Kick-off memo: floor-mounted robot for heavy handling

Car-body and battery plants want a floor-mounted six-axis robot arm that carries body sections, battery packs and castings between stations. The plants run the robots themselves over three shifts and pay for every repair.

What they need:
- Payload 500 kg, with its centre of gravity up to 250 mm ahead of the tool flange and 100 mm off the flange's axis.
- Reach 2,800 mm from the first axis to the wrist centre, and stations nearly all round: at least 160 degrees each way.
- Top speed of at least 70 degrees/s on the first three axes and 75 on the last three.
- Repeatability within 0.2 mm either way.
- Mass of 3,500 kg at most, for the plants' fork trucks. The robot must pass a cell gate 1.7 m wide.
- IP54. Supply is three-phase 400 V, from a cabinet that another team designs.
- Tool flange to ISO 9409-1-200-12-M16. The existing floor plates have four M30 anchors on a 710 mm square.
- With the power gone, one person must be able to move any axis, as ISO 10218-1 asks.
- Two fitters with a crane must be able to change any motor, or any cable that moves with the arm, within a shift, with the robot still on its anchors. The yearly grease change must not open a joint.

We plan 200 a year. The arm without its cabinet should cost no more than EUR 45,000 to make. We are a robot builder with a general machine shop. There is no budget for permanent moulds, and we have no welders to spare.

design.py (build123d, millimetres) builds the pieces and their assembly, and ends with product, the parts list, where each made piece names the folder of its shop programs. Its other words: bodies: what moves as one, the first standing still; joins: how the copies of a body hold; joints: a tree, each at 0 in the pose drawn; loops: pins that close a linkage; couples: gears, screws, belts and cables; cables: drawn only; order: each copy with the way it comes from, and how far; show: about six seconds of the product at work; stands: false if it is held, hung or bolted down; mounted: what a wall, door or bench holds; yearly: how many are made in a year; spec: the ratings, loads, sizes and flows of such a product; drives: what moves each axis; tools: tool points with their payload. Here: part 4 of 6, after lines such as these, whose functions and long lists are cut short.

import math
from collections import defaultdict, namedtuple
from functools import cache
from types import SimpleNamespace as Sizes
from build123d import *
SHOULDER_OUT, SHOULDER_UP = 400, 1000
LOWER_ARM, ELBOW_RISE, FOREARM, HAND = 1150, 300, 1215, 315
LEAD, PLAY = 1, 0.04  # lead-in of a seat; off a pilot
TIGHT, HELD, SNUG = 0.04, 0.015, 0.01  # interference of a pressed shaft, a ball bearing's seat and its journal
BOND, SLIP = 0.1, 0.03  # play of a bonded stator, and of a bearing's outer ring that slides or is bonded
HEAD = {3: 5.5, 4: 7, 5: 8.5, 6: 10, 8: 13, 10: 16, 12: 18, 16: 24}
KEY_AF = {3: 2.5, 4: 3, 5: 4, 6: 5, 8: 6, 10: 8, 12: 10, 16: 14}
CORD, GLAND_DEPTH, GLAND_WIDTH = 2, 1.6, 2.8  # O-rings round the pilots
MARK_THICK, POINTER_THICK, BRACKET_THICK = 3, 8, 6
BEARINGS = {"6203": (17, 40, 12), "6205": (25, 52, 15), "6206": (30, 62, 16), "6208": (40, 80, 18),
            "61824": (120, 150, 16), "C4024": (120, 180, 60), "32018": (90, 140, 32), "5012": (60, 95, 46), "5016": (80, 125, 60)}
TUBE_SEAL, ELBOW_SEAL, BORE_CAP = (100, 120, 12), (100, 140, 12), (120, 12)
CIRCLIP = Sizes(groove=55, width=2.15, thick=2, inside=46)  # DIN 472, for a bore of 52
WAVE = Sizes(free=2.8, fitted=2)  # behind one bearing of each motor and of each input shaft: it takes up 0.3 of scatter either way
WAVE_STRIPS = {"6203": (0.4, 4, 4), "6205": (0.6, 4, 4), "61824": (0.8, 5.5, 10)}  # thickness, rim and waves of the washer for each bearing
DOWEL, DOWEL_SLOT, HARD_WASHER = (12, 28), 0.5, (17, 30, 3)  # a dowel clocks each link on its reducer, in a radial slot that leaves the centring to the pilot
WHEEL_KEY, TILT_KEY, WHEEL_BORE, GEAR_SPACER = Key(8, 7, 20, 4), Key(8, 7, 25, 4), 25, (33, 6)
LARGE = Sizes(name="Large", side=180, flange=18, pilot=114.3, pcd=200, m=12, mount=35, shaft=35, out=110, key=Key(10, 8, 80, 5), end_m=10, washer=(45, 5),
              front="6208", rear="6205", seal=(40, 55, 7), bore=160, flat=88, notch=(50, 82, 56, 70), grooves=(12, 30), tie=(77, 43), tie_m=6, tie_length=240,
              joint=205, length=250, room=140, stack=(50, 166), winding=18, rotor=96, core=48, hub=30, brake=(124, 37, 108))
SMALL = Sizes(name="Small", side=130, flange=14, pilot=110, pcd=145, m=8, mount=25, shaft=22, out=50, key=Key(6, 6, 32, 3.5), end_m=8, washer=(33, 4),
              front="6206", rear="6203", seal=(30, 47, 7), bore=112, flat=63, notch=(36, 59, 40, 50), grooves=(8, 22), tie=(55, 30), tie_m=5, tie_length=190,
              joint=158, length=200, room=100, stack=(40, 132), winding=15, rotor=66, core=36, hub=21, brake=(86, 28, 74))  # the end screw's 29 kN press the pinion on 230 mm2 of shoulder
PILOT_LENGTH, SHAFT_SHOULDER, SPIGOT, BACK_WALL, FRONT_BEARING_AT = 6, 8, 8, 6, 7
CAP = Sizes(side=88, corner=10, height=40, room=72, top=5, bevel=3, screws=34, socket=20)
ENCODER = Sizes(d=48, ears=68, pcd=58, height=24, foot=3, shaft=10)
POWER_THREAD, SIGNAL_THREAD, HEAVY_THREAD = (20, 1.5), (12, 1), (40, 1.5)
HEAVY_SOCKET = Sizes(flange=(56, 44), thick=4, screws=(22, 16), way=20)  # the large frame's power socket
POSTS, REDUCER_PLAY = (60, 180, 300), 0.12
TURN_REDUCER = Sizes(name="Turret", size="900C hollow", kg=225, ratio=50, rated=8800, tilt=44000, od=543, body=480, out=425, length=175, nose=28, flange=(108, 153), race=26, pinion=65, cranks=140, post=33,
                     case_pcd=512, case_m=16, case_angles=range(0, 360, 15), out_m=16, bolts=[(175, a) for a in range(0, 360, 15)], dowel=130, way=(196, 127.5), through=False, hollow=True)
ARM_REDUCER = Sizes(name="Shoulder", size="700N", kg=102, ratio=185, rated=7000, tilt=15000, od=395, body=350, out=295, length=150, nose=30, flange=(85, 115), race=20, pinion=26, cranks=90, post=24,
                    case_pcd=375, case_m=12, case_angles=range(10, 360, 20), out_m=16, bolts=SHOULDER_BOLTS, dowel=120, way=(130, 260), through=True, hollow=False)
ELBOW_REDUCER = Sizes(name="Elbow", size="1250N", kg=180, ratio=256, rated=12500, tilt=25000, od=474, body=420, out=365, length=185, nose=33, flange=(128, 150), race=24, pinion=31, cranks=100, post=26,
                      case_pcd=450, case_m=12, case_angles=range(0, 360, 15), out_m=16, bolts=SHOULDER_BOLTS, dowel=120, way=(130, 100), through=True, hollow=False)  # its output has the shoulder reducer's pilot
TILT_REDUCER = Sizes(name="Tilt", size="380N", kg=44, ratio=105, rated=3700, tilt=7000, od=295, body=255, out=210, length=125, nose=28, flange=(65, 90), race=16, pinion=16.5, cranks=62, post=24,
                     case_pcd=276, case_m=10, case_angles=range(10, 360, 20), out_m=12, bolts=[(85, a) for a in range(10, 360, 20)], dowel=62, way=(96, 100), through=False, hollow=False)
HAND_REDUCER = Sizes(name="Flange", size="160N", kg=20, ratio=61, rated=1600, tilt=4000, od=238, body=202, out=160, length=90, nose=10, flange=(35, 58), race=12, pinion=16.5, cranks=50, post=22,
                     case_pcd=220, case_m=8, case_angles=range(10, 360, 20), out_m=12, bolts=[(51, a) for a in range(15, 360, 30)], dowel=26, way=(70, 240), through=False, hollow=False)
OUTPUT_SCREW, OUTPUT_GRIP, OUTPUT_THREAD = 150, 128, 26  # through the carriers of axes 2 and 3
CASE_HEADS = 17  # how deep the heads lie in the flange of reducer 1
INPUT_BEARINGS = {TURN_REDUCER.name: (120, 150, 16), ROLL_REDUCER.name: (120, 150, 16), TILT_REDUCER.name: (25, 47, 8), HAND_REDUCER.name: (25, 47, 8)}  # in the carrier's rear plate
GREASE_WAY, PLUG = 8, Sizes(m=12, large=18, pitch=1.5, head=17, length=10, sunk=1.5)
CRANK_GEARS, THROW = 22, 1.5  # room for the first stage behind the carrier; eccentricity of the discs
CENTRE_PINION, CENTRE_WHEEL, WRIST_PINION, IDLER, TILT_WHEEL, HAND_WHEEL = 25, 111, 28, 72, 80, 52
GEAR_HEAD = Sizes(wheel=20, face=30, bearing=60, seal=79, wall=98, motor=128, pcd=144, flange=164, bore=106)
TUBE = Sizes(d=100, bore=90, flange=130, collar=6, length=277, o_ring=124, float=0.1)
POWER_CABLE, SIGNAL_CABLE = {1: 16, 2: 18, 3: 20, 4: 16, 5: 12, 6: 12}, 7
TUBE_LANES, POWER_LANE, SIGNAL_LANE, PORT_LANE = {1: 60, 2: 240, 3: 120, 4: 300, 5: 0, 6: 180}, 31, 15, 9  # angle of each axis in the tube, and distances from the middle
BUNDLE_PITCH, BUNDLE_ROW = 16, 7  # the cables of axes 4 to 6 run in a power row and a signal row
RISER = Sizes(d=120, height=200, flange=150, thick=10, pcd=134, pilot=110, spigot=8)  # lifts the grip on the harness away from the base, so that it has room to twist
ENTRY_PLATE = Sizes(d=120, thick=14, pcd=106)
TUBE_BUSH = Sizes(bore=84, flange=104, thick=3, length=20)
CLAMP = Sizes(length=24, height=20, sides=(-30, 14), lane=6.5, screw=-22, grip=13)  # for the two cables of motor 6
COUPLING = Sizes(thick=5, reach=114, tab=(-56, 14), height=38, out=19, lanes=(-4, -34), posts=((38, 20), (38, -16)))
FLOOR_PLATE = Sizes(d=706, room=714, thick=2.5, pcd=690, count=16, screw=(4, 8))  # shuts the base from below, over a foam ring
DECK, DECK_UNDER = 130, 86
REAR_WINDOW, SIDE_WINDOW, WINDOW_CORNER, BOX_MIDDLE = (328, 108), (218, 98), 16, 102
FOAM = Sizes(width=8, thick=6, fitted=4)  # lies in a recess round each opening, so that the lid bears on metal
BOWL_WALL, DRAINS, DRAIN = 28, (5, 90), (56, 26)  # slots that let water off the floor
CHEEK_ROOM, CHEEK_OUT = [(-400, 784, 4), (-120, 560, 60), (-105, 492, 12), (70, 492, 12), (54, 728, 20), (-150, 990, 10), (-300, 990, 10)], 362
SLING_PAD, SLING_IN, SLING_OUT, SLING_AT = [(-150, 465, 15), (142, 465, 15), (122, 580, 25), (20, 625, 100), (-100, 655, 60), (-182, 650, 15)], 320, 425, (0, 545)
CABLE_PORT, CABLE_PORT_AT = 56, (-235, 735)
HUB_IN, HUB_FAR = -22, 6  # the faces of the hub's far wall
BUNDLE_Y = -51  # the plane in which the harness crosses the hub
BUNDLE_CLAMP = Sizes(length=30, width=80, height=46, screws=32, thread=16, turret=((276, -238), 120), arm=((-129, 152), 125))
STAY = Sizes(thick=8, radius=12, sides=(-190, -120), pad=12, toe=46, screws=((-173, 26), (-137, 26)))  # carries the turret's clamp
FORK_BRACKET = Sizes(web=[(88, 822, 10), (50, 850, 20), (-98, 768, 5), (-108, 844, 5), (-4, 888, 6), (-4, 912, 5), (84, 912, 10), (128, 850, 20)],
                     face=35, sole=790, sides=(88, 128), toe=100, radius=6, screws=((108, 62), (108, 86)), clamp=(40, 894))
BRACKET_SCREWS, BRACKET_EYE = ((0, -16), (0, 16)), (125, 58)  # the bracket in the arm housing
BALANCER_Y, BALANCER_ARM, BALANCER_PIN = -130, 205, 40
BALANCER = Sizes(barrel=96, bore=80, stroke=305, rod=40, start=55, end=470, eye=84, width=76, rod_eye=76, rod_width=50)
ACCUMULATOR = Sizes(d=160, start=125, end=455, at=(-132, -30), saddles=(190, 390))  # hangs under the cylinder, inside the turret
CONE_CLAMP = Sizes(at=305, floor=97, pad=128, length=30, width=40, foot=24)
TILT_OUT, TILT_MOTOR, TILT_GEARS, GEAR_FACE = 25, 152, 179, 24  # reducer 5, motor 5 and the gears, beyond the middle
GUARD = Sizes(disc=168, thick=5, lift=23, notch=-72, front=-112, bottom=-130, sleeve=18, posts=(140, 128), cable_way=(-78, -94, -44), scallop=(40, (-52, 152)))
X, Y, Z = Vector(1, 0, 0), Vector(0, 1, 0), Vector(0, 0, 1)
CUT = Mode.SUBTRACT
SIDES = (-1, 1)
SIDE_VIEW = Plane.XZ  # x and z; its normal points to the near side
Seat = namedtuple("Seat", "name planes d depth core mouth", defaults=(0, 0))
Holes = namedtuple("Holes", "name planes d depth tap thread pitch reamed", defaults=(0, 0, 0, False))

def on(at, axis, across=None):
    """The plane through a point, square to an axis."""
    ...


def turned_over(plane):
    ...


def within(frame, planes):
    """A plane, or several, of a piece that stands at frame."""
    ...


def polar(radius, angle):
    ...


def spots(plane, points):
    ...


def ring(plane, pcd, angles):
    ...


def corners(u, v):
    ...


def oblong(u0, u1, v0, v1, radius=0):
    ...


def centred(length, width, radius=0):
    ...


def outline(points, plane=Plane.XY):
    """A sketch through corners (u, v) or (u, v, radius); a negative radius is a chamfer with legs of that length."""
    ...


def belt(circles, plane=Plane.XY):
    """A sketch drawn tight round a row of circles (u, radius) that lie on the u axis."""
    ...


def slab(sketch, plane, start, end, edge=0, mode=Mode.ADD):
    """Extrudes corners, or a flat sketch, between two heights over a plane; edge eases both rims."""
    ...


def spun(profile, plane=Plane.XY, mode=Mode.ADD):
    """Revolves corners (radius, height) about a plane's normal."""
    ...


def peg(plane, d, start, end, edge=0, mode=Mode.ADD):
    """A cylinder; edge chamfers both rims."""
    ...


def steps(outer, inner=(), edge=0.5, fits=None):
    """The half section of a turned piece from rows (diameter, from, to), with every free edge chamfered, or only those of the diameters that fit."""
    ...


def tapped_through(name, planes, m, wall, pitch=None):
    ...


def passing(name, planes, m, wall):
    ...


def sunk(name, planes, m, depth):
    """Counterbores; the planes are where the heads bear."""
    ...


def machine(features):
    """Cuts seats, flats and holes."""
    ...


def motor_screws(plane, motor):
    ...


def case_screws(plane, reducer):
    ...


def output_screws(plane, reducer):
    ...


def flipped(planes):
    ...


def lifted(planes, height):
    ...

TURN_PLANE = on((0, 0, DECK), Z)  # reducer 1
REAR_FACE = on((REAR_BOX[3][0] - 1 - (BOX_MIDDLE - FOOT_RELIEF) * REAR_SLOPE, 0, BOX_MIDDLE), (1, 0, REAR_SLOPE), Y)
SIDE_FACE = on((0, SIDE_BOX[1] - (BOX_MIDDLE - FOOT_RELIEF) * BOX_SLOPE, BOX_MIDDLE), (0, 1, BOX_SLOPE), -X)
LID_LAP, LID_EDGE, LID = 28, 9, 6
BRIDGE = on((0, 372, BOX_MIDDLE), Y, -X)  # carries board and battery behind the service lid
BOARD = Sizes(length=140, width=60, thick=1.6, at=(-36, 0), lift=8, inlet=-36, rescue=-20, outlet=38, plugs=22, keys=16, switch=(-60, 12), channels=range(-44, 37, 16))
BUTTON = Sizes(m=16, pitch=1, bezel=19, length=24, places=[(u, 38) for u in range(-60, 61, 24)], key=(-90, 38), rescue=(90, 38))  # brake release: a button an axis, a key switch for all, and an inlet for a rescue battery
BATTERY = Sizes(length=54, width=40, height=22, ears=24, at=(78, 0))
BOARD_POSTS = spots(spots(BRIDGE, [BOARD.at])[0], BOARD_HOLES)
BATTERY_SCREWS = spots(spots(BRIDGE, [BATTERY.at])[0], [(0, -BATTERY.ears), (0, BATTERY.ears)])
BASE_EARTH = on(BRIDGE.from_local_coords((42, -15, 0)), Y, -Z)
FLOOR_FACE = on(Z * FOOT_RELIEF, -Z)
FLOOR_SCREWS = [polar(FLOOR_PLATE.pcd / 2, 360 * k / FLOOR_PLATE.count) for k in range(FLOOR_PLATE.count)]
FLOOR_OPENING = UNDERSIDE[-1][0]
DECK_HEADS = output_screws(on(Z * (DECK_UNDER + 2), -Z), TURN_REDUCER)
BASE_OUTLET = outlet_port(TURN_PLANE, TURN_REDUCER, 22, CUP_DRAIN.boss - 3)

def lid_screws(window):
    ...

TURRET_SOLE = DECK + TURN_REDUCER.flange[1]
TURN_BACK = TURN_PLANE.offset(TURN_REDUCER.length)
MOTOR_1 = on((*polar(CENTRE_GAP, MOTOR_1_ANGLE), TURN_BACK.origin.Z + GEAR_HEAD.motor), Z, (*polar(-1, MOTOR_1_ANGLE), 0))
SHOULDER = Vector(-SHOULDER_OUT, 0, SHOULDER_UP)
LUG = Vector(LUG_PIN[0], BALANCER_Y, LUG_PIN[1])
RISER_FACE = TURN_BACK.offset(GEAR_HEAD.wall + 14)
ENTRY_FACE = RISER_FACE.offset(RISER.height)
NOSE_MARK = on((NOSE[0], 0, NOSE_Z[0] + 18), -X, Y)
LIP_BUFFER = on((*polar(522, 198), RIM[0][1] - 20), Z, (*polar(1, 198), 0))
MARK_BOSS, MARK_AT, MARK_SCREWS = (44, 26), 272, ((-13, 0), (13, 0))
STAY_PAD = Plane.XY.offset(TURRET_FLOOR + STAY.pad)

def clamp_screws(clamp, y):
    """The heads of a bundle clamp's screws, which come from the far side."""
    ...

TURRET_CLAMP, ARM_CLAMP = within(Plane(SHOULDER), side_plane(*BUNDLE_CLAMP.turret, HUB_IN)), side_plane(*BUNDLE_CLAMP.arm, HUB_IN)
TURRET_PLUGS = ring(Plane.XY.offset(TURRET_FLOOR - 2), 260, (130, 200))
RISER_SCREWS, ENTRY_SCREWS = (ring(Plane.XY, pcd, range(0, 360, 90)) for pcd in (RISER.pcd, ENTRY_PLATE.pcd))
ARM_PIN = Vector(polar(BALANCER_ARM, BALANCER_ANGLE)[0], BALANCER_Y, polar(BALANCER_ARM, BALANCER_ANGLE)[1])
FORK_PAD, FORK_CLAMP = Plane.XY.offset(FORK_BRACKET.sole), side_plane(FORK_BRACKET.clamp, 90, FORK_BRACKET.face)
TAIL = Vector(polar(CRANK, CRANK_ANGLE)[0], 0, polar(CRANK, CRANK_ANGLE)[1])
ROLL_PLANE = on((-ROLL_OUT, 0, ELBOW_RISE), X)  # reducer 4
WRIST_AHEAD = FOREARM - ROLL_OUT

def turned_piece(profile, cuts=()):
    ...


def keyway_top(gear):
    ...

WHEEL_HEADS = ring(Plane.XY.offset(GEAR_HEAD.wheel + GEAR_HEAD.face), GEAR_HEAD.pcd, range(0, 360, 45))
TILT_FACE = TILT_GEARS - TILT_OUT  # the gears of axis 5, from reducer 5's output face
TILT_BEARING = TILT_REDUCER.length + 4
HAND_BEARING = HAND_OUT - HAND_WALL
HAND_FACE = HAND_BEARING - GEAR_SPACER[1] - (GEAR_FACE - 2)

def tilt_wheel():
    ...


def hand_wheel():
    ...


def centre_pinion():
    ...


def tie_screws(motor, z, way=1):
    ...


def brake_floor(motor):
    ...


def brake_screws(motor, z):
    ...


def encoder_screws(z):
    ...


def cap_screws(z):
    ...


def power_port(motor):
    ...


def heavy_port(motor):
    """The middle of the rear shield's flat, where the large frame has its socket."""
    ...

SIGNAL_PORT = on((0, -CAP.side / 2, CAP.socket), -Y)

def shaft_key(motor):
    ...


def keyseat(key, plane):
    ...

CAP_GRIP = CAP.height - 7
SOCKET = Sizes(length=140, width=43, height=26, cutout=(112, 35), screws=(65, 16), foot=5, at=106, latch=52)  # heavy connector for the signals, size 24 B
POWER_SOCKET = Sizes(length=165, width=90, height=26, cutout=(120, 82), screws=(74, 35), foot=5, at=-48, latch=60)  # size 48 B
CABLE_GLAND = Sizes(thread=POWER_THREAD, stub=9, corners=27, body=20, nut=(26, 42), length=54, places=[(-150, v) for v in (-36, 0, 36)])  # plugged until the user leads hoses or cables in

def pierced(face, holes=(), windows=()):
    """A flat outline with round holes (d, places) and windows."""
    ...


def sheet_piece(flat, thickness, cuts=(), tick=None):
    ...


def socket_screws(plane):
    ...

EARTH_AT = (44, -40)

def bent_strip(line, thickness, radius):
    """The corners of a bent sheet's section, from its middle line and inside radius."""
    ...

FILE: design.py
# ================================================================ Bent holders of the harness
def stay_outline(foot):
    """Seen from the side, from a height up to the clamp."""
    (front, back), c = STAY.sides, BUNDLE_CLAMP
    right, top, left = (TURRET_CLAMP.from_local_coords((u * c.length / 2, v * (c.width / 2 + 4), 0)) for u, v in ((-1, -1), (1, -1), (1, 1)))
    return [(front, foot), (back, foot), (back, right.Z - 50, 30), (right.X, right.Z, 6), (top.X, top.Z, 6), (front, left.Z - 10, 10)]


def make_harness_stay():
    t, sole = STAY.thick, STAY_PAD.origin.Z
    line = [(STAY.toe, sole + t / 2), (HUB_IN + t / 2, sole + t / 2), (HUB_IN + t / 2, SHOULDER_UP)]
    with BuildPart() as part:
        slab(bent_strip(line, t, STAY.radius), on((0, 0, 0), X), STAY.sides[0], 0)
        slab(stay_outline(sole - 20), SIDE_VIEW, -STAY.toe, -HUB_IN, mode=Mode.INTERSECT)
        machine([passing("Foot screws", spots(STAY_PAD.offset(t), STAY.screws), 8, t), passing("Clamp screws", clamp_screws(TURRET_CLAMP, HUB_IN + t), 6, t)])
    return part.part


def fork_bracket_outline(foot):
    """Seen from the side, from a height up."""
    front, back = FORK_BRACKET.sides
    return [(front, foot), *FORK_BRACKET.web, (back, foot)]


def make_fork_bracket():
    b, t = FORK_BRACKET, BRACKET_THICK
    with BuildPart() as part:
        slab(bent_strip([(b.toe, b.sole + t / 2), (b.face + t / 2, b.sole + t / 2), (b.face + t / 2, b.sole + 2 * t + b.radius)], t, b.radius), on((0, 0, 0), X), *b.sides)
        slab(fork_bracket_outline(b.sole + t + b.radius), SIDE_VIEW, -b.face - t, -b.face)
        machine([passing("Foot screws", spots(FORK_PAD.offset(t), b.screws), 8, t), passing("Clamp screws", clamp_screws(FORK_CLAMP, b.face + t), 6, t)])
    return part.part


def coupling_outline(end):
    """The web, drawn on to an end beyond the bend."""
    low, high = COUPLING.tab
    return [(-CLAMP.length / 2, CLAMP.sides[0], 10), (30, CLAMP.sides[0], 20), (52, low, 12), (end, low), (end, high), (70, high, 20), (50, 30, 12), (26, 30, 12), (8, high, 10), (-CLAMP.length / 2, high, 4)]


def coupling_ports():
    """The sockets' places on the bracket's tab, power first; they look toward the clamp."""
    return [on((COUPLING.reach, v, COUPLING.out), -X) for v in COUPLING.lanes]


def coupling_bracket_cuts():
    t = COUPLING.thick
    return [tapped_through("Sockets", [port], m, t, pitch) for port, (m, pitch) in zip(coupling_ports(), (POWER_THREAD, SIGNAL_THREAD))] + [tapped_through("Clamp screw", spots(Plane.XY, [(0, CLAMP.screw)]), 6, t)]


def make_coupling_bracket():
    """z = 0 is the face on which the clamp stands."""
    t, bend = COUPLING.thick, COUPLING.reach + COUPLING.thick / 2
    with BuildPart() as part:
        slab(bent_strip([(-CLAMP.length / 2, -t / 2), (bend, -t / 2), (bend, COUPLING.height)], t, t), SIDE_VIEW, -60, 60)
        slab(coupling_outline(COUPLING.reach + 20), Plane.XY, -t, COUPLING.height, mode=Mode.INTERSECT)
        machine([passing("Post screws", spots(Plane.XY, COUPLING.posts), 6, t), *coupling_bracket_cuts()])
    return part.part


# ================================================================ Bought pieces
def bushing(bore, outside, start, end, edge=0.3):
    return turned_piece(steps([(outside, start, end)], [(bore, start, end)], edge))


def make_screw(m, length):
    with BuildPart() as part:
        spun([(0, -length), (m / 2, -length), (m / 2, 0), (HEAD[m] / 2, 0), (HEAD[m] / 2, m), (0, m)])
        slab([polar(KEY_AF[m] / math.sqrt(3), 60 * k) for k in range(6)], Plane.XY, 0.45 * m, m, mode=CUT)
    return part.part


def make_button_screw():
    m, length = FLOOR_PLATE.screw
    with BuildPart() as part:
        spun([(0, -length), (m / 2, -length), (m / 2, 0), (0.95 * m, 0), (0.95 * m, 0.4), (0.5 * m, 0.55 * m), (0, 0.55 * m)])
        slab([polar(2.5 / math.sqrt(3), 60 * k) for k in range(6)], Plane.XY, 0.9, m, mode=CUT)
    return part.part


def make_dowel():
    d, length = DOWEL
    return turned_piece(steps([(d, 0, length)], edge=d / 10))


def make_hard_washer():
    bore, outside, thick = HARD_WASHER
    return turned_piece(oblong(bore / 2, outside / 2, 0, thick))


def make_guard_sleeve():
    return bushing(8.4, GUARD.sleeve, 0, GUARD.lift)


def make_inner_ring(size):
    bore, outside, width = BEARINGS[size]
    rib, race = (bore + share * (outside - bore) for share in (0.32, 0.2))
    return turned_piece(steps([(rib, 0, 0.25 * width), (race, 0.25 * width, 0.75 * width), (rib, 0.75 * width, width)], [(bore, 0, width)], 0.3, [bore]))


def make_outer_ring(size):
    """With its rolling elements, cage and seals."""
    bore, outside, width = BEARINGS[size]
    rib, race, start, end = bore + 0.32 * (outside - bore) + 0.6, bore + 0.2 * (outside - bore) + 0.06, 0.25 * width + 0.1, 0.75 * width - 0.1
    return turned_piece(steps([(outside, 0, width)], [(rib, 0, start), (race, start, end), (rib, end, width)], 0.3, [outside]))


def make_lip_seal(size):
    shaft, outside, width = size
    middle = (shaft + outside) / 4
    return turned_piece([(shaft / 2 + 1, 0), (outside / 2, 0), (outside / 2, width), (middle + 1, width), (middle + 1, 2), (middle - 1, 2), (middle - 1, width - 1), (shaft / 2 + 1, width - 1), (shaft / 2, width - 2.5)])


def make_o_ring(bore):
    # The round cord is drawn with eight sides
    return turned_piece(oblong(bore / 2, bore / 2 + CORD, -CORD / 2, CORD / 2, -0.3 * CORD))


def make_floor_gasket():
    return turned_piece(oblong(FLOOR_OPENING, FLOOR_OPENING + FOAM.width, 0, FOAM.thick))


def make_bore_cap():
    d, width = BORE_CAP
    return turned_piece([(0, 0), (d / 2 - 0.5, 0), (d / 2, 0.5), (d / 2, width), (d / 2 - 3, width), (d / 2 - 3, 2), (0, 2)])


def make_circlip():
    with BuildPart() as part:
        spun(steps([(CIRCLIP.groove, 0, CIRCLIP.thick)], [(CIRCLIP.inside, 0, CIRCLIP.thick)], 0.1))
        slab(oblong(0, CIRCLIP.groove, -6, 6), Plane.XY, 0, CIRCLIP.thick, mode=CUT)
    return part.part


def make_wave_washer(size):
    """Drawn at its free height."""
    thick, rim, waves = WAVE_STRIPS[size]
    out, rise = BEARINGS[size][1] / 2 - 0.5, (WAVE.free - thick) / 2
    with BuildPart() as wave:
        for phase in range(0, 361, 45):
            low = rise * (1 - math.cos(math.radians(phase)))
            add(outline(oblong(out - rim, out, low, low + thick), Plane.XZ.rotated((0, 0, phase / waves))))
        loft()
    with BuildPart() as part:
        with PolarLocations(0, waves):
            add(wave.part)
    return part.part


def make_key(key):
    with BuildPart() as part:
        slab(centred(key.length, key.width, key.width / 2), Plane.XY, 0, key.height)
    return part.part


def make_stator(motor):
    (start, end), inner = motor.stack, motor.rotor + 1.6
    return turned_piece(steps([(motor.bore - 12, start - motor.winding, start), (motor.bore - BOND, start, end), (motor.bore - 12, end, end + motor.winding)],
                              [(inner + 8, start - motor.winding, start), (inner, start, end), (inner + 8, end, end + motor.winding)], 1, [motor.bore - BOND]))


def make_rotor(motor):
    return bushing(motor.core, motor.rotor, *motor.stack)


def make_brake(motor):
    """Coil, springs, armature and end plate; z = 0 is the face that is screwed down."""
    d, height, pcd = motor.brake
    return turned_piece(steps([(d, -height, 0)], [(motor.hub + 16, -height, 6 - height), (pcd - 10, 6 - height, 12 - height), (motor.hub + 16, 12 - height, 0)], fits=[]),
                        [passing("Screws", brake_screws(motor, -height), 5, height)])


def make_brake_disc(motor):
    _, height, pcd = motor.brake
    return turned_piece(steps([(motor.hub + 14, 1 - height, 6.3 - height), (pcd - 12, 6.3 - height, 11.7 - height), (motor.hub + 14, 11.7 - height, -2), (motor.hub + 3, -2, 0)], [(motor.hub, 1 - height, 0)], fits=[motor.hub]))


def make_encoder():
    top = ENCODER.height
    return turned_piece([(8.2, 0), (ENCODER.ears / 2, 0), (ENCODER.ears / 2, ENCODER.foot), (ENCODER.d / 2, ENCODER.foot), (ENCODER.d / 2, top, -1), (0, top), (0, top - 3), (8.2, top - 3), (8.2, 14), (20, 14), (20, 11), (8.2, 11)],
                        [passing("Screws", encoder_screws(ENCODER.foot), 3, ENCODER.foot)])


def make_encoder_disc():
    return turned_piece(steps([(16, 1, 12), (38, 12, 13), (16, 13, ENCODER.height - 4)], [(ENCODER.shaft, 1, ENCODER.height - 4)], 0.2, [ENCODER.shaft]))


POWER_PLUG = Sizes(thread=POWER_THREAD[0], stub=10, collar=28, barrel=22, start=6, length=20, nut=32, top=50, elbow=38, outlet=42)
SIGNAL_PLUG = Sizes(thread=SIGNAL_THREAD[0], stub=7, collar=17, barrel=13, start=6, length=15, nut=18, top=38)
HEAVY_PLUG = Sizes(barrel=HEAVY_THREAD[0], start=10, length=26, nut=50, top=80, elbow=56, outlet=55)


def make_socket(plug):
    with BuildPart() as part:
        spun(steps([(plug.thread, -plug.stub, 0), (plug.barrel, 0, plug.length)]))
        slab([polar(plug.collar / 2, 60 * k) for k in range(6)], Plane.XY, 0, 4)
    return part.part


def make_heavy_socket():
    with BuildPart() as part:
        slab(centred(*HEAVY_SOCKET.flange, 4), Plane.XY, 0, HEAVY_SOCKET.thick)
        peg(Plane.XY, HEAVY_PLUG.barrel, 0, HEAVY_PLUG.length)
        machine([passing("Screws", spots(Plane.XY.offset(HEAVY_SOCKET.thick), corners(*HEAVY_SOCKET.screws)), 4, HEAVY_SOCKET.thick)])
    return part.part


def make_plug(plug, angled=False):
    """An angled plug leads its cable along +x."""
    with BuildPart() as part:
        spun([(plug.barrel / 2, plug.start), (plug.nut / 2, plug.start), (plug.nut / 2, plug.length + 5), (plug.barrel / 2 + 1, plug.length + 7), (plug.barrel / 2 + 1, plug.top, -2), (0, plug.top),
              (0, plug.length), (plug.barrel / 2, plug.length)])
        if angled:
            peg(on(Z * plug.elbow, X), plug.barrel - 2, 0, plug.outlet, 2)
    return part.part


def make_bulkhead_socket(socket):
    """Its locking lever stands open, and the cables are tied to the bar behind it."""
    insert = centred(socket.cutout[0] - 4, socket.cutout[1] - 2, 3)
    with BuildPart() as part:
        slab(pierced(outline(oblong(-54, 54, -60, -20)), windows=[outline(oblong(-50, 50, -50, -22))]), SIDE_VIEW, 11, 16)
        slab(centred(socket.length, socket.width, 4), Plane.XY, 0, socket.foot)
        slab(centred(2 * socket.screws[0] - 10, socket.width, 4), Plane.XY, socket.foot, socket.height)
        half, top = socket.screws[0] - 22, socket.width / 2
        slab([(-half, 12, 4), (12 - half, 12, 4), (12 - half, socket.latch - 12, 4), (half - 12, socket.latch - 12, 4), (half - 12, 12, 4), (half, 12, 4), (half, socket.latch, 10), (-half, socket.latch, 10)],
             SIDE_VIEW, -top - 6, 1 - top)
        slab(insert, Plane.XY, -22, 0)
        slab(insert, Plane.XY, socket.height - 12, socket.height, mode=CUT)
        machine([passing("Screws", spots(Plane.XY.offset(socket.foot), corners(*socket.screws)), 4, socket.foot)])
    return part.part


def make_cable_gland():
    g = CABLE_GLAND
    with BuildPart() as part:
        spun([(0, -g.stub), (g.thread[0] / 2, -g.stub), (g.thread[0] / 2, 0), (g.body / 2 + 1, 0), (g.body / 2 + 1, g.length, -5), (0, g.length)])
        for start, end in ((0, 6), g.nut):
            slab([polar(g.corners / 2, 60 * k) for k in range(6)], Plane.XY, start, end)
    return part.part


def make_battery():
    with BuildPart() as part:
        slab(centred(BATTERY.length, BATTERY.width, 4), Plane.XY, 0, BATTERY.height, 2)
        slab(centred(12, 2 * BATTERY.ears + 10, 4), Plane.XY, 0, 2)
        machine([passing("Screws", spots(Plane.XY.offset(2), [(0, -BATTERY.ears), (0, BATTERY.ears)]), 3, 2)])
    return part.part


def make_brake_button():
    """Its cap lies sunk in the bezel, so that nothing presses it by chance."""
    return turned_piece(steps([(BUTTON.m - 3, -BUTTON.length, -12), (BUTTON.m, -12, 0), (BUTTON.bezel, 0, 4)]), [Seat("Cap", [Plane.XY.offset(2)], BUTTON.m - 3, 2)])


def make_brake_key():
    """Springs back to off when the key is let go."""
    with BuildPart() as part:
        spun(steps([(BUTTON.m - 3, -BUTTON.length, -12), (BUTTON.m, -12, 0), (BUTTON.bezel, 0, 4)]))
        slab(centred(2, 8), Plane.XY, -6, 4, mode=CUT)
    return part.part


def make_post(m, length, across_corners, tapped_depth):
    with BuildPart() as part:
        slab([polar(across_corners / 2, 60 * k) for k in range(6)], Plane.XY, 0, length)
        peg(Plane.XY, m, -2 * m, 0)
        peg(Plane.XY, m, length - tapped_depth, length, mode=CUT)
    return part.part


def make_grease_nipple():
    with BuildPart() as part:
        spun([(0, -5), (3, -5), (3, 0), (2.5, 3), (2.4, 7), (3.25, 8.5), (2, 11), (0, 11)])
        slab([polar(4, 60 * k) for k in range(6)], Plane.XY, 0, 3)
    return part.part


def make_grease_plug():
    with BuildPart() as part:
        spun(steps([(PLUG.m, -PLUG.length, 0), (PLUG.head, 0, 3)]))
        slab([polar(3.5, 60 * k) for k in range(6)], Plane.XY, -3, 3, mode=CUT)
    return part.part


def make_outlet_plug(m):
    """Its taper isn't drawn."""
    with BuildPart() as part:
        spun(steps([(m, -PLUG.length, 0)]))
        slab([polar(3.5 if m == PLUG.m else 4.6, 60 * k) for k in range(6)], Plane.XY, -5, 0, mode=CUT)
    return part.part


BUFFER = Sizes(d=50, height=16, stud=12)
TERMINAL = Sizes(thick=2, barrel=6, reach=20)


def make_buffer():
    return turned_piece([(0, -BUFFER.stud), (4, -BUFFER.stud), (4, 0), (BUFFER.d / 2, 0), (BUFFER.d / 2, BUFFER.height, -4), (0, BUFFER.height)])


def make_ring_terminal():
    """With its toothed washer; the lead leaves along +x."""
    with BuildPart() as part:
        slab(pierced(belt([(0, 6), (12, 3)]), [(6.4, [(0, 0)])]), Plane.XY, 0, TERMINAL.thick)
        peg(on(Z * TERMINAL.barrel / 2 + Z * 0.5, X), TERMINAL.barrel, 9, TERMINAL.reach)
    return part.part


def tube_lane(axis, power):
    return polar(POWER_LANE if power else SIGNAL_LANE, TUBE_LANES[axis])


def bundle_lane(axis, power):
    """In the eye of a harness bracket."""
    return (axis - 5) * BUNDLE_PITCH, -BUNDLE_ROW if power else BUNDLE_ROW


def roll_lane(axis, power):
    """y and z, along axis 4."""
    return BUNDLE_ROW if power else -BUNDLE_ROW, (5.5 - axis) * BUNDLE_PITCH


def wrist_lane(power):
    return CLAMP.lane if power else -CLAMP.lane


def lane_holes(lane, axes, z, depth):
    """A hole for each cable, which grips it."""
    return [Holes("Cable hole", spots(Plane.XY.offset(z), [lane(axis, power)]), POWER_CABLE[axis] if power else SIGNAL_CABLE, depth + 1) for axis in axes for power in (True, False)]


def make_entry_plate():
    thick = ENTRY_PLATE.thick
    return turned_piece(steps([(ENTRY_PLATE.d, 0, thick)]), [passing("Screws", lifted(ENTRY_SCREWS, thick), 5, thick), *lane_holes(tube_lane, TUBE_LANES, thick, thick)])


def make_tube_bush():
    """Lines a mouth through which the harness twists freely."""
    b = TUBE_BUSH
    return turned_piece(steps([(b.flange, -b.thick, 0), (TUBE.bore + 0.6, 0, b.length)], [(b.bore, -b.thick, b.length)], 1))


def make_harness_clamp():
    """Stands on the floor of the forearm's cone; z = 0 is its foot."""
    c, middle = CONE_CLAMP, on(Z * CONE_CLAMP.floor, X)
    with BuildPart() as part:
        slab(centred(c.length, c.foot, 3), Plane.XY, 0, c.floor - 20)
        slab(centred(c.width, c.width + 6, 5), middle, -c.length / 2, c.length / 2)
        machine([*(hole._replace(planes=[within(middle, plane) for plane in hole.planes]) for hole in lane_holes(roll_lane, (5, 6), c.length / 2, c.length)),
                 Holes("Screw", [on((0, 0, 0), -Z)], 8, 18)])
    return part.part


def make_bundle_clamp():
    """The cables run along x; z = 0 is its foot."""
    c = BUNDLE_CLAMP
    across = on((0, 0, HUB_IN - BUNDLE_Y), X)
    with BuildPart() as part:
        slab(centred(c.length, c.width, 4), Plane.XY, 0, c.height)
        machine([*(hole._replace(planes=within(across, hole.planes)) for hole in lane_holes(bundle_lane, (4, 5, 6), c.length / 2, c.length)), Holes("Screws", clamp_inserts(), 6, c.thread)])
    return part.part


def clamp_inserts():
    return flipped(spots(Plane.XY, [(0, side * BUNDLE_CLAMP.screws) for side in SIDES]))


def make_cable_clamp():
    """The cables run along x."""
    head, half, (low, high) = [Plane((0, CLAMP.screw, CLAMP.grip))], CLAMP.length / 2, CLAMP.sides
    with BuildPart() as part:
        slab([(-half, low, 10), (half, low, 10), (half, high, 3), (-half, high, 3)], Plane.XY, 0, CLAMP.height)
        for power in (True, False):
            peg(on((0, wrist_lane(power), CLAMP.height / 2), X), POWER_CABLE[6] if power else SIGNAL_CABLE, -CLAMP.length, CLAMP.length, mode=CUT)
        machine([sunk("Screw seat", head, 6, CLAMP.height - CLAMP.grip), passing("Screw", head, 6, CLAMP.grip)])
    return part.part


def make_port_bush(axis):
    """z = 0 is the inside of the cheek."""
    return turned_piece(steps([(CABLE_PORT + 10, -3, 0), (CABLE_PORT + 2, 0, 16)], edge=1), lane_holes(lambda _, power: (-PORT_LANE if power else PORT_LANE, 0), (axis,), 16, 19))


def make_grommet():
    eye = BRACKET_EYE[1]
    return turned_piece(steps([(eye + 8, -3, 0), (eye + 0.6, 0, BRACKET_THICK), (eye + 8, BRACKET_THICK, BRACKET_THICK + 3)], edge=1), lane_holes(bundle_lane, (4, 5, 6), BRACKET_THICK + 3, BRACKET_THICK + 6))


BALANCER_LENGTH = (LUG - SHOULDER - ARM_PIN).length


def make_balancer_barrel():
    """z runs from the rear eye along the rod, y along its pin."""
    b, pin = BALANCER, on((0, 0, 0), Y)
    with BuildPart() as part:
        spun([(0, 20), (b.width / 2 - 2, 20), (b.width / 2 - 2, b.start + 20), (b.barrel / 2, b.start + 32), (b.barrel / 2, b.end, -4), (b.rod / 2 + 0.05, b.end), (b.rod / 2 + 0.05, b.end - 32),
              (b.bore / 2, b.end - 32), (b.bore / 2, b.start + 48), (0, b.start + 48)])
        peg(pin, b.eye, -b.width / 2, b.width / 2, 3)
        peg(pin, BALANCER_PIN + 0.1, -b.width, b.width, mode=CUT)
        peg(on(Z * 215, X), 52, b.bore / 2 + 4, b.barrel / 2 + 42, 5)  # oil valve and gauge
    return part.part


def make_balancer_accumulator():
    """Holds the gas that the cylinder's oil works against; the oil comes through its rear saddle."""
    a = ACCUMULATOR
    toward = Vector(*a.at, 0)
    with BuildPart() as part:
        spun([(0, a.start), (a.d / 2, a.start, -30), (a.d / 2, a.end, -30), (0, a.end)], Plane(toward))
        for z in a.saddles:
            peg(on(Z * z, toward, Z), 44, 0, toward.length)
        peg(Plane.XY, BALANCER.barrel, 0, a.end, mode=CUT)
    return part.part


def make_balancer_rod():
    b, pin = BALANCER, on(Z * BALANCER_LENGTH, Y)
    with BuildPart() as part:
        spun(steps([(b.bore - 0.1, b.start + 52, b.start + 82), (b.rod, b.start + 82, BALANCER_LENGTH - 25)]))
        peg(pin, b.rod_eye, -b.rod_width / 2, b.rod_width / 2, 3)
        peg(pin, BALANCER_PIN + 0.1, -b.width, b.width, mode=CUT)
    return part.part


# ---------------------------------------------------------------- The parts of a reducer; its teeth and lobes aren't drawn
def disc_room(r):
    """Where the discs begin and end, between the main bearings."""
    return r.nose + 6 + r.race, r.length - CRANK_GEARS - r.race


def crank_places(r):
    return ring(Plane.XY, 2 * r.cranks, (0, 120, 240))


def post_outline(r, angle, margin=0):
    inner, outer, half = r.pinion + 14 - margin, r.out / 2 - 9 + margin, r.post + math.degrees(margin / (r.pinion + 14))
    arcs = [Edge.make_three_point_arc(*(polar(radius, angle + k * half) for k in (-1, 0, 1))) for radius in (inner, outer)]
    return Face(Wire([*arcs, *(Edge.make_line(polar(inner, angle + k * half), polar(outer, angle + k * half)) for k in SIDES)]))


def make_reducer_case(r):
    """Reducer 1 is screwed from its output side, with the heads sunk in its flange; the case of reducer 3 ends before the first stage."""
    (start, end), (low, high), race = r.flange, disc_room(r), r.body - 20
    back, front = r.length - CRANK_GEARS * (r is ELBOW_REDUCER), on(Z * start, -Z)
    return turned_piece(steps([(r.body - REDUCER_PLAY, r.nose, start), (r.od, start, end), (r.body - REDUCER_PLAY, end, back)],
                              [(r.out + 1, r.nose, r.nose + 6), (race, r.nose + 6, low), (r.out + 8, low, high), (race, high, back)], fits=[r.body - REDUCER_PLAY]),
                        [passing("Case screws", case_screws(front, r), r.case_m, end - start), *[Seat("Heads", case_screws(front.offset(-CASE_HEADS), r), HEAD[16] + 1, CASE_HEADS)] * (r is TURN_REDUCER)])


def make_reducer_carrier(r):
    (low, high), back = disc_room(r), r.length - CRANK_GEARS
    front = [(ARM_REDUCER.out - REDUCER_PLAY, 0, r.nose + 1), (r.out - REDUCER_PLAY, r.nose + 1, low)] if r is ELBOW_REDUCER else [(r.out - REDUCER_PLAY, 0, low)]
    with BuildPart() as part:
        spun(steps(front, [(TUBE.d + 1, 0, low)] if r.hollow else (), fits=[front[0][0]]))
        spun(steps([(r.out - REDUCER_PLAY, high, back)], [(2 * r.pinion + 1, high, back)], fits=[]))
        for angle in POSTS:
            slab(post_outline(r, angle), Plane.XY, low, high)
        machine([Seat("Crankshaft seats", lifted(crank_places(r), high - 1), 0.3 * r.cranks + 0.1, r.length), Holes("Grease way", spots(Plane.XY.offset(low), [polar(*r.way)]), GREASE_WAY, low)])
        slab(belt([(r.dowel + side * DOWEL_SLOT, (DOWEL[0] + SLIP) / 2) for side in SIDES]), Plane.XY, 0, DOWEL[1] / 2 + 2, mode=CUT)
        if r.through:
            heads = output_screws(Plane.XY.offset(OUTPUT_GRIP), r)
            machine([passing("Output screws", heads, r.out_m, OUTPUT_GRIP), Seat("Heads", heads, HEAD[r.out_m] + 0.5, CRANK_GEARS + back - OUTPUT_GRIP)])
        else:
            _, race, width = INPUT_BEARINGS[r.name]
            machine([Seat("Output screws", output_screws(Plane.XY, r), r.out_m, 2 * r.out_m + 2), Seat("Input bearing seat", [Plane.XY.offset(back - width)], race, width)])
    return part.part


def make_input_bearing(r):
    bore, outside, width = INPUT_BEARINGS[r.name]
    return bushing(bore + 0.1, outside, r.length - CRANK_GEARS - width, r.length - CRANK_GEARS)


def make_main_bearing(r):
    return turned_piece(oblong((r.out + 0.1) / 2, r.body / 2 - 10, 0, r.race))


def make_cycloid_disc(r):
    low, high = disc_room(r)
    flat = pierced(Face(Wire.make_circle(r.out / 2 + 2)), [(2 * r.pinion + 8, [(0, 0)]), (0.38 * r.cranks + 0.1, [polar(r.cranks, a) for a in (0, 120, 240)]), (GREASE_WAY + 4, [polar(*r.way)])],
                   [post_outline(r, a, 2 * THROW) for a in POSTS])
    return sheet_piece(flat, (high - low) / 2 - 0.5)


def make_crankshaft(r):
    """With its two eccentrics and its spur gear."""
    (low, high), back = disc_room(r), r.length - CRANK_GEARS
    with BuildPart() as part:
        peg(Plane.XY, 0.3 * r.cranks, low + 0.2, back + 3)
        for side, start in zip(SIDES, (low, (low + high) / 2)):
            peg(on(X * side * THROW, Z), 0.38 * r.cranks, start + 0.25, start + (high - low) / 2 - 0.25)
        peg(Plane.XY, 2 * (r.cranks - r.pinion - 0.5), back + 3, r.length - 4)
    return part.part


def make_centre_sleeve():
    """The input gear of a hollow reducer, which stands on its input bearing and carries the centre wheel; z = 0 is the reducer's back."""
    face, (journal, _, width) = GEAR_HEAD.wheel, INPUT_BEARINGS[TURN_REDUCER.name]
    start = -CRANK_GEARS - width
    return turned_piece(steps([(journal, start, -CRANK_GEARS), (2 * TURN_REDUCER.pinion, -CRANK_GEARS, face - 12), (GEAR_HEAD.flange - PLAY, face - 12, face)], [(GEAR_HEAD.bore, start, face)]),
                        [Holes("Wheel screws", lifted(WHEEL_HEADS, -GEAR_HEAD.face), 8, 13)])

def make_input_gear(r):
    """The input gear of reducer 2 or 3, keyed to its motor's shaft."""
    start, end = -LARGE.out - 1, -SHAFT_SHOULDER
    with BuildPart() as part:
        spun(steps([(2 * r.pinion, start, end)], [(LARGE.shaft, start, end)]))
        slab(oblong(0, keyway_top(centre_pinion()), -LARGE.key.width / 2, LARGE.key.width / 2), Plane.XY, start, end, mode=CUT)
    return part.part


def wheel_key(gear):
    return on((WHEEL_BORE / 2 - gear.key.sunk, 0, gear.outer[0][1] + 0.5 + gear.key.length / 2), X, Z)


def input_shaft(r, shoulder, end, gear):
    """Runs in the reducer's input bearing, against which a wave washer behind its 6205 holds it."""
    back, (journal, _, width) = r.length - CRANK_GEARS, INPUT_BEARINGS[r.name]
    with BuildPart() as part:
        spun(steps([(journal, back - width, back), (2 * r.pinion, back, shoulder), (WHEEL_BORE + SNUG, shoulder, end)]))
        keyseat(gear.key, wheel_key(gear))
    return part.part


def make_tilt_input():
    end = TILT_FACE + GEAR_FACE - 1
    with BuildPart() as part:
        add(input_shaft(TILT_REDUCER, TILT_BEARING, end, tilt_wheel()))
        machine([Holes("End thread", [Plane.XY.offset(end)], 8, 18)])
    return part.part


def make_hand_input():
    return input_shaft(HAND_REDUCER, HAND_FACE, HAND_BEARING + BEARINGS["6205"][2], hand_wheel())


# ================================================================ Where every copy stands, and in which order it goes in
PLACES, BODIES, JOINS, CABLES, ORDER, SCREWS = defaultdict(list), defaultdict(list), [], [], [], {}
ELBOW = SHOULDER + Z * LOWER_ARM
ROLL_FACE = ELBOW + ROLL_PLANE.origin
WRIST = ROLL_FACE - X * WRIST_AHEAD
CRANK_PIN, TAIL_PIN = SHOULDER + TAIL, ELBOW + TAIL
LEVEL = Plane.XY
AT_SHOULDER, AT_ELBOW, AT_ROLL, AT_WRIST = (Plane(point) for point in (SHOULDER, ELBOW, ROLL_FACE, WRIST))


def copy(name, body, plane):
    PLACES[name].append(plane.location)
    BODIES[body].append(f"{name}-{len(PLACES[name])}")
    return BODIES[body][-1]


def copies(name, body, planes):
    return [copy(name, body, plane) for plane in planes]


def put(what, way=None, travel=0):
    """A step of assembly: what comes from which way and how far, or along a list of moves."""
    step = {"put": what if isinstance(what, list) else [what]}
    if isinstance(way, list):
        return {**step, "path": [list(move) for move in way]}
    return {**step, "from": [round(v, 5) for v in way], "travel": travel} if way else step


def group(name, steps_, way, travel=0):
    return [{"group": name, "steps": steps_}, put(f"@{name}", way, travel)]


def screws(m, length, body, planes, clear=20, painted=False, path=None):
    name = f"{'Painted screw' if painted else 'Screw'} M{m}x{length}"
    SCREWS[name] = m, length, painted
    return put(copies(name, body, planes), path or planes[0].z_dir, length + clear)


def joined(piece, seat, how="press"):
    JOINS.append([piece, seat, how])
    return piece


def bearing(size, plane, inner_body, shaft, outer_body, seat, how="press"):
    """Both rings; a ring without a seat named is only clamped or guided."""
    inner, outer = copy(f"Bearing {size} inner ring", inner_body, plane), copy(f"Bearing {size} outer ring", outer_body, plane)
    return [joined(inner, shaft) if shaft else inner, joined(outer, seat, how) if seat else outer]


WAVE_WASHERS = {"6203": "Small wave washer", "6205": "Large wave washer", "61824": "Centre wave washer"}


def wave_washer(size, body, plane, travel):
    """Lies on the floor of the seat, behind the bearing that will stand on the plane."""
    return put(copy(WAVE_WASHERS[size], body, turned_over(plane.offset(BEARINGS[size][2] + WAVE.fitted))), -plane.z_dir, travel)


def o_ring(bore, body, mouth, travel=60):
    return put(copy(f"O-ring {bore:g}x{CORD}", body, mouth.offset(-GLAND_DEPTH / 2)), mouth.z_dir, travel)


def dowel(r, body, face, link):
    """Pressed half its length into a link; face is the plane of the reducer's output."""
    return put(joined(copy("Dowel", body, spots(face.offset(-DOWEL[1] / 2), [(r.dowel, 0)])[0]), link), face.z_dir, DOWEL[1] + 20)


def meshed(plane, teeth, mate, mate_teeth):
    """Turns a gear's plane until its teeth lie in the gaps of its mate."""
    def phase(own, other, count):
        toward = own.to_local_coords(other.origin)
        return math.degrees(math.atan2(toward.Y, toward.X)) * count / 360
    wanted = 0.5 - phase(mate, plane, mate_teeth) * round(plane.z_dir.dot(mate.z_dir))
    return Plane(plane.location * Rot(0, 0, (phase(plane, mate, teeth) - wanted) % 1 * 360 / teeth))


Bow = namedtuple("Bow", "before after leg")  # stands for the body of a corner that lies on a joint's axis: the cable bows freely so far to each side


def cable(d, *way):
    """way: (body, point) at each end and corner, or (body, point, heading) in a free bow; the corners are bent to 3.4 diameters."""
    points, through = [Vector(point) for _, point, *_ in way], []
    for k, ((body, _, *heading), here) in enumerate(zip(way, points)):
        into = heading[0] if heading else (here - points[k - 1] if k else points[1] - here).normalized()
        out = (points[k + 1] - here).normalized() if k < len(way) - 1 and not heading else into
        before, after, leg = body if isinstance(body, Bow) else (body, body, 3.4 * d * math.tan(math.radians(into.get_angle(out)) / 2))
        stations = [(before, here - into * leg, into), (after, here + out * leg, out)] if leg > 2 else [(body, here, into)]
        through += [[carrier, [round(v, 1) for v in point], [round(v, 4) for v in heading]] for carrier, point, heading in stations]
    CABLES.append({"d": d, "finish": "black rubber", "through": through})


MOTORS = {}


def fit_motor(axis, motor, colour, body, mount, gear, plug_angle=-90, clear=150, path=None):
    """Builds a motor on the bench and screws it on; a plug_angle of None takes a straight power plug."""
    frame, heavy = (SMALL, False) if motor is SMALL else (LARGE, True)
    size, stack, rotor, up, down = frame.name, motor.name, f"rotor {axis}", mount.z_dir, -mount.z_dir
    at = lambda planes: within(mount, planes)
    housing, front = copy(f"{stack} {colour} motor housing", body, mount), copy(f"{size} {colour} front shield", body, mount)
    rear = copy(f"{size} {colour} rear shield", body, mount.offset(motor.length - frame.length))
    shaft, stator = copy(f"{stack} motor shaft", rotor, mount), joined(copy(f"{stack} stator", body, mount), housing, "glue")
    magnets, floor, back = joined(copy(f"{stack} rotor", rotor, mount), shaft), mount.offset(brake_floor(motor)), mount.offset(motor.length)
    power, signal, sizes = at(heavy_port(motor) if heavy else power_port(motor)), within(back, SIGNAL_PORT), HEAVY_PLUG if heavy else POWER_PLUG
    plug = power if plug_angle is None else Plane(power.origin, x_dir=mount.x_dir.rotate(Axis((0, 0, 0), power.z_dir), plug_angle), z_dir=power.z_dir)
    front_width, (brake_d, brake_height, _) = BEARINGS[motor.front][2], motor.brake
    if heavy:
        connector = [put(copy("Heavy socket", body, power), power.z_dir, 40), screws(4, 12, body, spots(power.offset(HEAVY_SOCKET.thick), corners(*HEAVY_SOCKET.screws))),
                     put(copy("Heavy plug", body, plug), power.z_dir, 40)]
    else:
        connector = [put([copy("Power socket", body, power), copy("Straight power plug" if plug_angle is None else "Angled power plug", body, plug)], power.z_dir, 40)]
    bench = [put(housing), put(stator, up, motor.length),
             *group(f"rotor {axis}", [put(shaft), put(magnets, up, motor.length), put(bearing(motor.front, mount.offset(FRONT_BEARING_AT), rotor, shaft, body, front, "glue"), down, motor.out + 2 * front_width)], down, motor.length + 40),
             put(front, down, motor.out + 40), put(joined(copy(f"{size} shaft seal", body, mount.offset(-PILOT_LENGTH)), front), down, motor.out + 10),
             *group(f"rear shield {axis}", [put(rear), wave_washer(motor.rear, body, floor, 80),
                                            put(bearing(motor.rear, floor, rotor, shaft, body, None), down, 70),
                                            put([copy(f"{size} brake", body, floor), joined(copy(f"{size} brake disc", rotor, floor), shaft)], down, 60),
                                            screws(5, brake_height + (8 if heavy else 7), body, at(brake_screws(motor, brake_floor(motor) - brake_height)))], up, 110),
             screws(motor.tie_m, motor.tie_length, body, at(tie_screws(motor, motor.length - motor.tie_m - 1))),
             put([copy("Encoder", body, back), joined(copy("Encoder disc", rotor, back), shaft, "glue")], up, 40), screws(3, 8, body, within(back, encoder_screws(ENCODER.foot))),
             put(copy(f"{colour.capitalize()} encoder cap", body, back), up, 50), screws(4, 40, body, within(back, cap_screws(CAP_GRIP))),
             *connector, put([copy("Signal socket", body, signal), copy("Signal plug", body, signal)], signal.z_dir, 40),
             put(joined(copy(f"{size} shaft key", rotor, at(shaft_key(motor))), shaft), mount.x_dir, 90), put(driver := copy(gear, rotor, mount), down, motor.out + 10),
             put(copy(f"{size} end washer", rotor, turned_over(mount.offset(-motor.out - 1))), down, 20),
             screws(motor.end_m, 2 * motor.end_m, rotor, [turned_over(mount.offset(-motor.out - 1 - motor.washer[1]))])]
    ORDER.extend([o_ring(int(motor.pilot), body, mount, clear), *group(f"motor {axis}", bench, path or up, motor.out + clear),
                  screws(motor.m, motor.mount, body, motor_screws(mount.offset(motor.flange), motor), motor.length + clear)])
    stub = 0 if heavy else POWER_PLUG.stub
    pins, gap, winding = at(power_port(motor)).offset(-stub).origin, (motor.room + brake_d) / 4, motor.stack[1] + motor.winding
    cable(4 if heavy else 1.8, (body, pins), (body, mount.from_local_coords((0, -gap, power_port(motor).origin.Z))), (body, mount.from_local_coords((0, -gap, winding))))
    cable(2, (body, pins + up * 5), (body, pins + up * 5 - power.z_dir * (motor.flat - stub - brake_d / 2)))
    cable(3, (body, signal.offset(-SIGNAL_PLUG.stub).origin), (body, signal.offset((ENCODER.d - CAP.side) / 2).origin))
    outlet = plug.offset(sizes.top).origin if plug_angle is None else plug.from_local_coords((sizes.outlet, 0, sizes.elbow))
    MOTORS[axis] = Sizes(by=[stator, magnets], gear=driver, at=mount.origin, power=outlet, out=plug.x_dir, signal=signal.offset(SIGNAL_PLUG.top).origin, side=signal.z_dir)


def reducer(r, plane, case_body, carrier_body, output=None):
    """The copies of one reducer, case and carrier first; output is the carrier's plane, if that stands turned."""
    (low, high), name, output = disc_room(r), f"{r.name} reducer", output or plane
    return [copy(f"{name} case", case_body, plane), copy(f"{name} carrier", carrier_body, output), *copies(f"{name} main bearing", case_body, [plane.offset(low - r.race), plane.offset(high)]),
            *copies(f"{name} disc", carrier_body, [spots(output.offset(z + 0.25), [(side * THROW, 0)])[0] for side, z in zip(SIDES, (low, (low + high) / 2))]),
            *copies(f"{name} crankshaft", carrier_body, within(output, crank_places(r))), *copies(f"{name} input bearing", carrier_body, [output] * (r.name in INPUT_BEARINGS))]


def centre_gear(r, axis, plane, mount, seat_body):
    """The centre wheel on a hollow reducer's input sleeve: the sleeve, and the steps that follow it."""
    body, back = f"centre gear {axis}", meshed(plane.offset(r.length), CENTRE_WHEEL, mount, CENTRE_PINION)
    sleeve, wheel = copy(f"{r.name} reducer input", body, back), copy("Centre wheel", body, back)
    return sleeve, [put(wheel, plane.z_dir, 140), screws(8, 40, body, within(back, WHEEL_HEADS), 80),
                    put(bearing("61824", back.offset(GEAR_HEAD.bearing), body, wheel, seat_body, None), plane.z_dir, 80)]


def grease_plugs(body, planes, travel=30):
    return [put(copy("Grease plug", body, plane), plane.z_dir, travel) for plane in planes]


def outlet_plug(body, port, name="Outlet plug"):
    return put(copy(name, body, port.offset(-PLUG.sunk)), port.z_dir, 30)


def cable_tube(body, face, seat):
    """The steps that press the tube into its link and lay its O-ring."""
    return [put(joined(copy("Cable tube", body, face), seat), face.z_dir, 40), o_ring(TUBE.o_ring, body, face, TUBE.length)]


def tube_bush(body, mouth, seat):
    """mouth looks into the bore."""
    return put(joined(copy("Tube bush", body, mouth), seat), -mouth.z_dir, 50)


def harness_bracket(body, face):
    bracket = copy("Harness bracket", body, face)
    bench = [put(bracket), put(joined(copy("Grommet", body, spots(face, [(BRACKET_EYE[0], 0)])[0]), bracket), face.z_dir, 20)]
    return [*group("harness bracket", bench, face.z_dir, 350), screws(8, 16, body, spots(face.offset(BRACKET_THICK), BRACKET_SCREWS), 300)]


def fork_bracket(body):
    clamp, foot = within(AT_SHOULDER, [FORK_CLAMP, FORK_PAD.offset(BRACKET_THICK)])
    bench = [put(copy("Fork bracket", body, AT_SHOULDER)), put(copy("Bundle clamp", body, clamp), -Y, 20), screws(6, 20, body, clamp_screws(clamp, FORK_BRACKET.face + BRACKET_THICK))]
    return [*group("fork bracket", bench, Z, 520), screws(8, 20, body, spots(foot, FORK_BRACKET.screws), 450)]


def zero_mark(plane):
    return [put(copy("Zero mark", "turret", plane), plane.z_dir, 60), screws(5, 10, "turret", spots(plane.offset(MARK_THICK), MARK_SCREWS), 60)]


def earthed(plane, clear):
    return [put(copy("Ring terminal", "base", plane), plane.z_dir, clear), screws(6, 8, "base", [plane.offset(TERMINAL.thick)], clear)]


PLATE_EARTH = on(REAR_FACE.from_local_coords((*EARTH_AT, 0)), -REAR_FACE.z_dir, REAR_FACE.y_dir)


def fit_base():
    """The base stands on an open stand until the turret is screwed on from below."""
    base = copy("Base", "base", LEVEL)
    ORDER.extend([put(base), dowel(TURN_REDUCER, "base", TURN_PLANE, base), *cable_tube("base", TURN_PLANE, base), tube_bush("base", Plane.XY.offset(DECK_UNDER), base)])
    plate, board = REAR_FACE.offset(LID), spots(BRIDGE.offset(BOARD.lift), [BOARD.at])[0]
    ORDER.extend([put(copies("Board post", "base", BOARD_POSTS), Y, 90), put(copy("Brake board", "base", board), Y, 80), screws(3, 6, "base", lifted(BOARD_POSTS, BOARD.lift + BOARD.thick), 80),
                  put(copy("Encoder battery", "base", spots(BRIDGE, [BATTERY.at])[0]), Y, 80), screws(3, 6, "base", lifted(BATTERY_SCREWS, 2), 80), *earthed(BASE_EARTH, 80),
                  put(copy("Service gasket", "base", SIDE_FACE.offset(-FOAM.fitted)), SIDE_FACE.z_dir, 30), put(copy("Service lid", "base", SIDE_FACE), SIDE_FACE.z_dir, 30),
                  screws(6, 14, "base", spots(SIDE_FACE.offset(LID), lid_screws(SIDE_WINDOW)), painted=True),
                  put(copies("Brake button", "base", spots(SIDE_FACE.offset(LID), BUTTON.places)), SIDE_FACE.z_dir, 40),
                  put(copies("Brake key", "base", spots(SIDE_FACE.offset(LID), [BUTTON.key])), SIDE_FACE.z_dir, 40),
                  put(copies("Rescue socket", "base", spots(SIDE_FACE.offset(LID), [BUTTON.rescue])), SIDE_FACE.z_dir, 40),
                  put(copy("Connector gasket", "base", REAR_FACE.offset(-FOAM.fitted)), plate.z_dir, 30),
                  *group("connector plate", [put(copy("Connector plate", "base", REAR_FACE)), *earthed(PLATE_EARTH, 20)], plate.z_dir, 30), screws(6, 14, "base", spots(plate, lid_screws(REAR_WINDOW))),
                  *(put(copies(name, "base", spots(plate, [(socket.at, 0)])), plate.z_dir, 80) for name, socket in (("Power bulkhead socket", POWER_SOCKET), ("Bulkhead socket", SOCKET))),
                  screws(4, 10, "base", socket_screws(plate.offset(SOCKET.foot)), 30), put(copies("Cable gland", "base", spots(plate, CABLE_GLAND.places)), plate.z_dir, 30)])


def fit_turret():
    turret, sole = copy("Turret", "turret", LEVEL), on(Z * TURRET_SOLE, -Z)
    sleeve, wheel_steps = centre_gear(TURN_REDUCER, 1, TURN_PLANE, MOTOR_1, "turret")
    bench = [put(turret), put(joined(copy("Tube seal", "turret", turned_over(TURN_BACK.offset(GEAR_HEAD.seal + TUBE_SEAL[2]))), turret), -Z, 160), o_ring(TURN_REDUCER.body, "turret", sole),
             *(put(joined(copy("Sling bush", "turret", on((SLING_AT[0], side * (SLING_OUT - 1), SLING_AT[1]), Y * side)), turret), Y * side, 40) for side in SIDES),
             *(put(joined(copy(name, "turret", on((CABLE_PORT_AT[0], side * (CHEEK_OUT - BOWL_WALL), CABLE_PORT_AT[1]), Y * side)), turret), -Y * side, 120) for name, side in zip(("Port bush", "Far port bush"), SIDES)),
             wave_washer("61824", "turret", TURN_BACK.offset(GEAR_HEAD.bearing), 160),
             *group("reducer 1", [put([*reducer(TURN_REDUCER, TURN_PLANE, "turret", "base"), sleeve]), *wheel_steps], -Z, 160),
             screws(16, 55, "turret", case_screws(turned_over(TURN_PLANE.offset(TURN_REDUCER.flange[0] + CASE_HEADS)), TURN_REDUCER), 80)]
    ORDER.extend([*group("turret", bench, Z, TUBE.length + 20), screws(16, 70, "base", DECK_HEADS), outlet_plug("base", BASE_OUTLET, "Large outlet plug"),
                  put(joined(copy("Floor gasket", "base", FLOOR_FACE.offset(-FOAM.fitted)), "Base-1", "glue"), -Z, 20), put(copy("Floor plate", "base", FLOOR_FACE), -Z, 20),
                  put(copies("Button screw", "base", spots(FLOOR_FACE.offset(FLOOR_PLATE.thick), FLOOR_SCREWS)), -Z, 20), *grease_plugs("turret", TURRET_PLUGS, 400),
                  o_ring(RISER.pilot, "turret", RISER_FACE, 400), put(copy("Harness riser", "turret", RISER_FACE), Z, 400), screws(5, 20, "turret", within(RISER_FACE.offset(RISER.thick), RISER_SCREWS), 400),
                  put(copy("Entry plate", "turret", ENTRY_FACE), Z, 200), screws(5, 20, "turret", within(ENTRY_FACE.offset(ENTRY_PLATE.thick), ENTRY_SCREWS), 200),
                  put(copy("Buffer", "turret", LIP_BUFFER), LIP_BUFFER.z_dir, 40), *zero_mark(NOSE_MARK)])
    stay = [put(copy("Harness stay", "turret", LEVEL)), put(copy("Bundle clamp", "turret", TURRET_CLAMP), -Y, 20), screws(6, 20, "turret", clamp_screws(TURRET_CLAMP, HUB_IN + STAY.thick))]
    ORDER.extend([*group("harness stay", stay, Z, 900), screws(8, 20, "turret", spots(STAY_PAD.offset(STAY.thick), STAY.screws), 900)])
    fit_motor(1, LARGE, "dark", "turret", MOTOR_1, "Centre pinion", 0, 400)
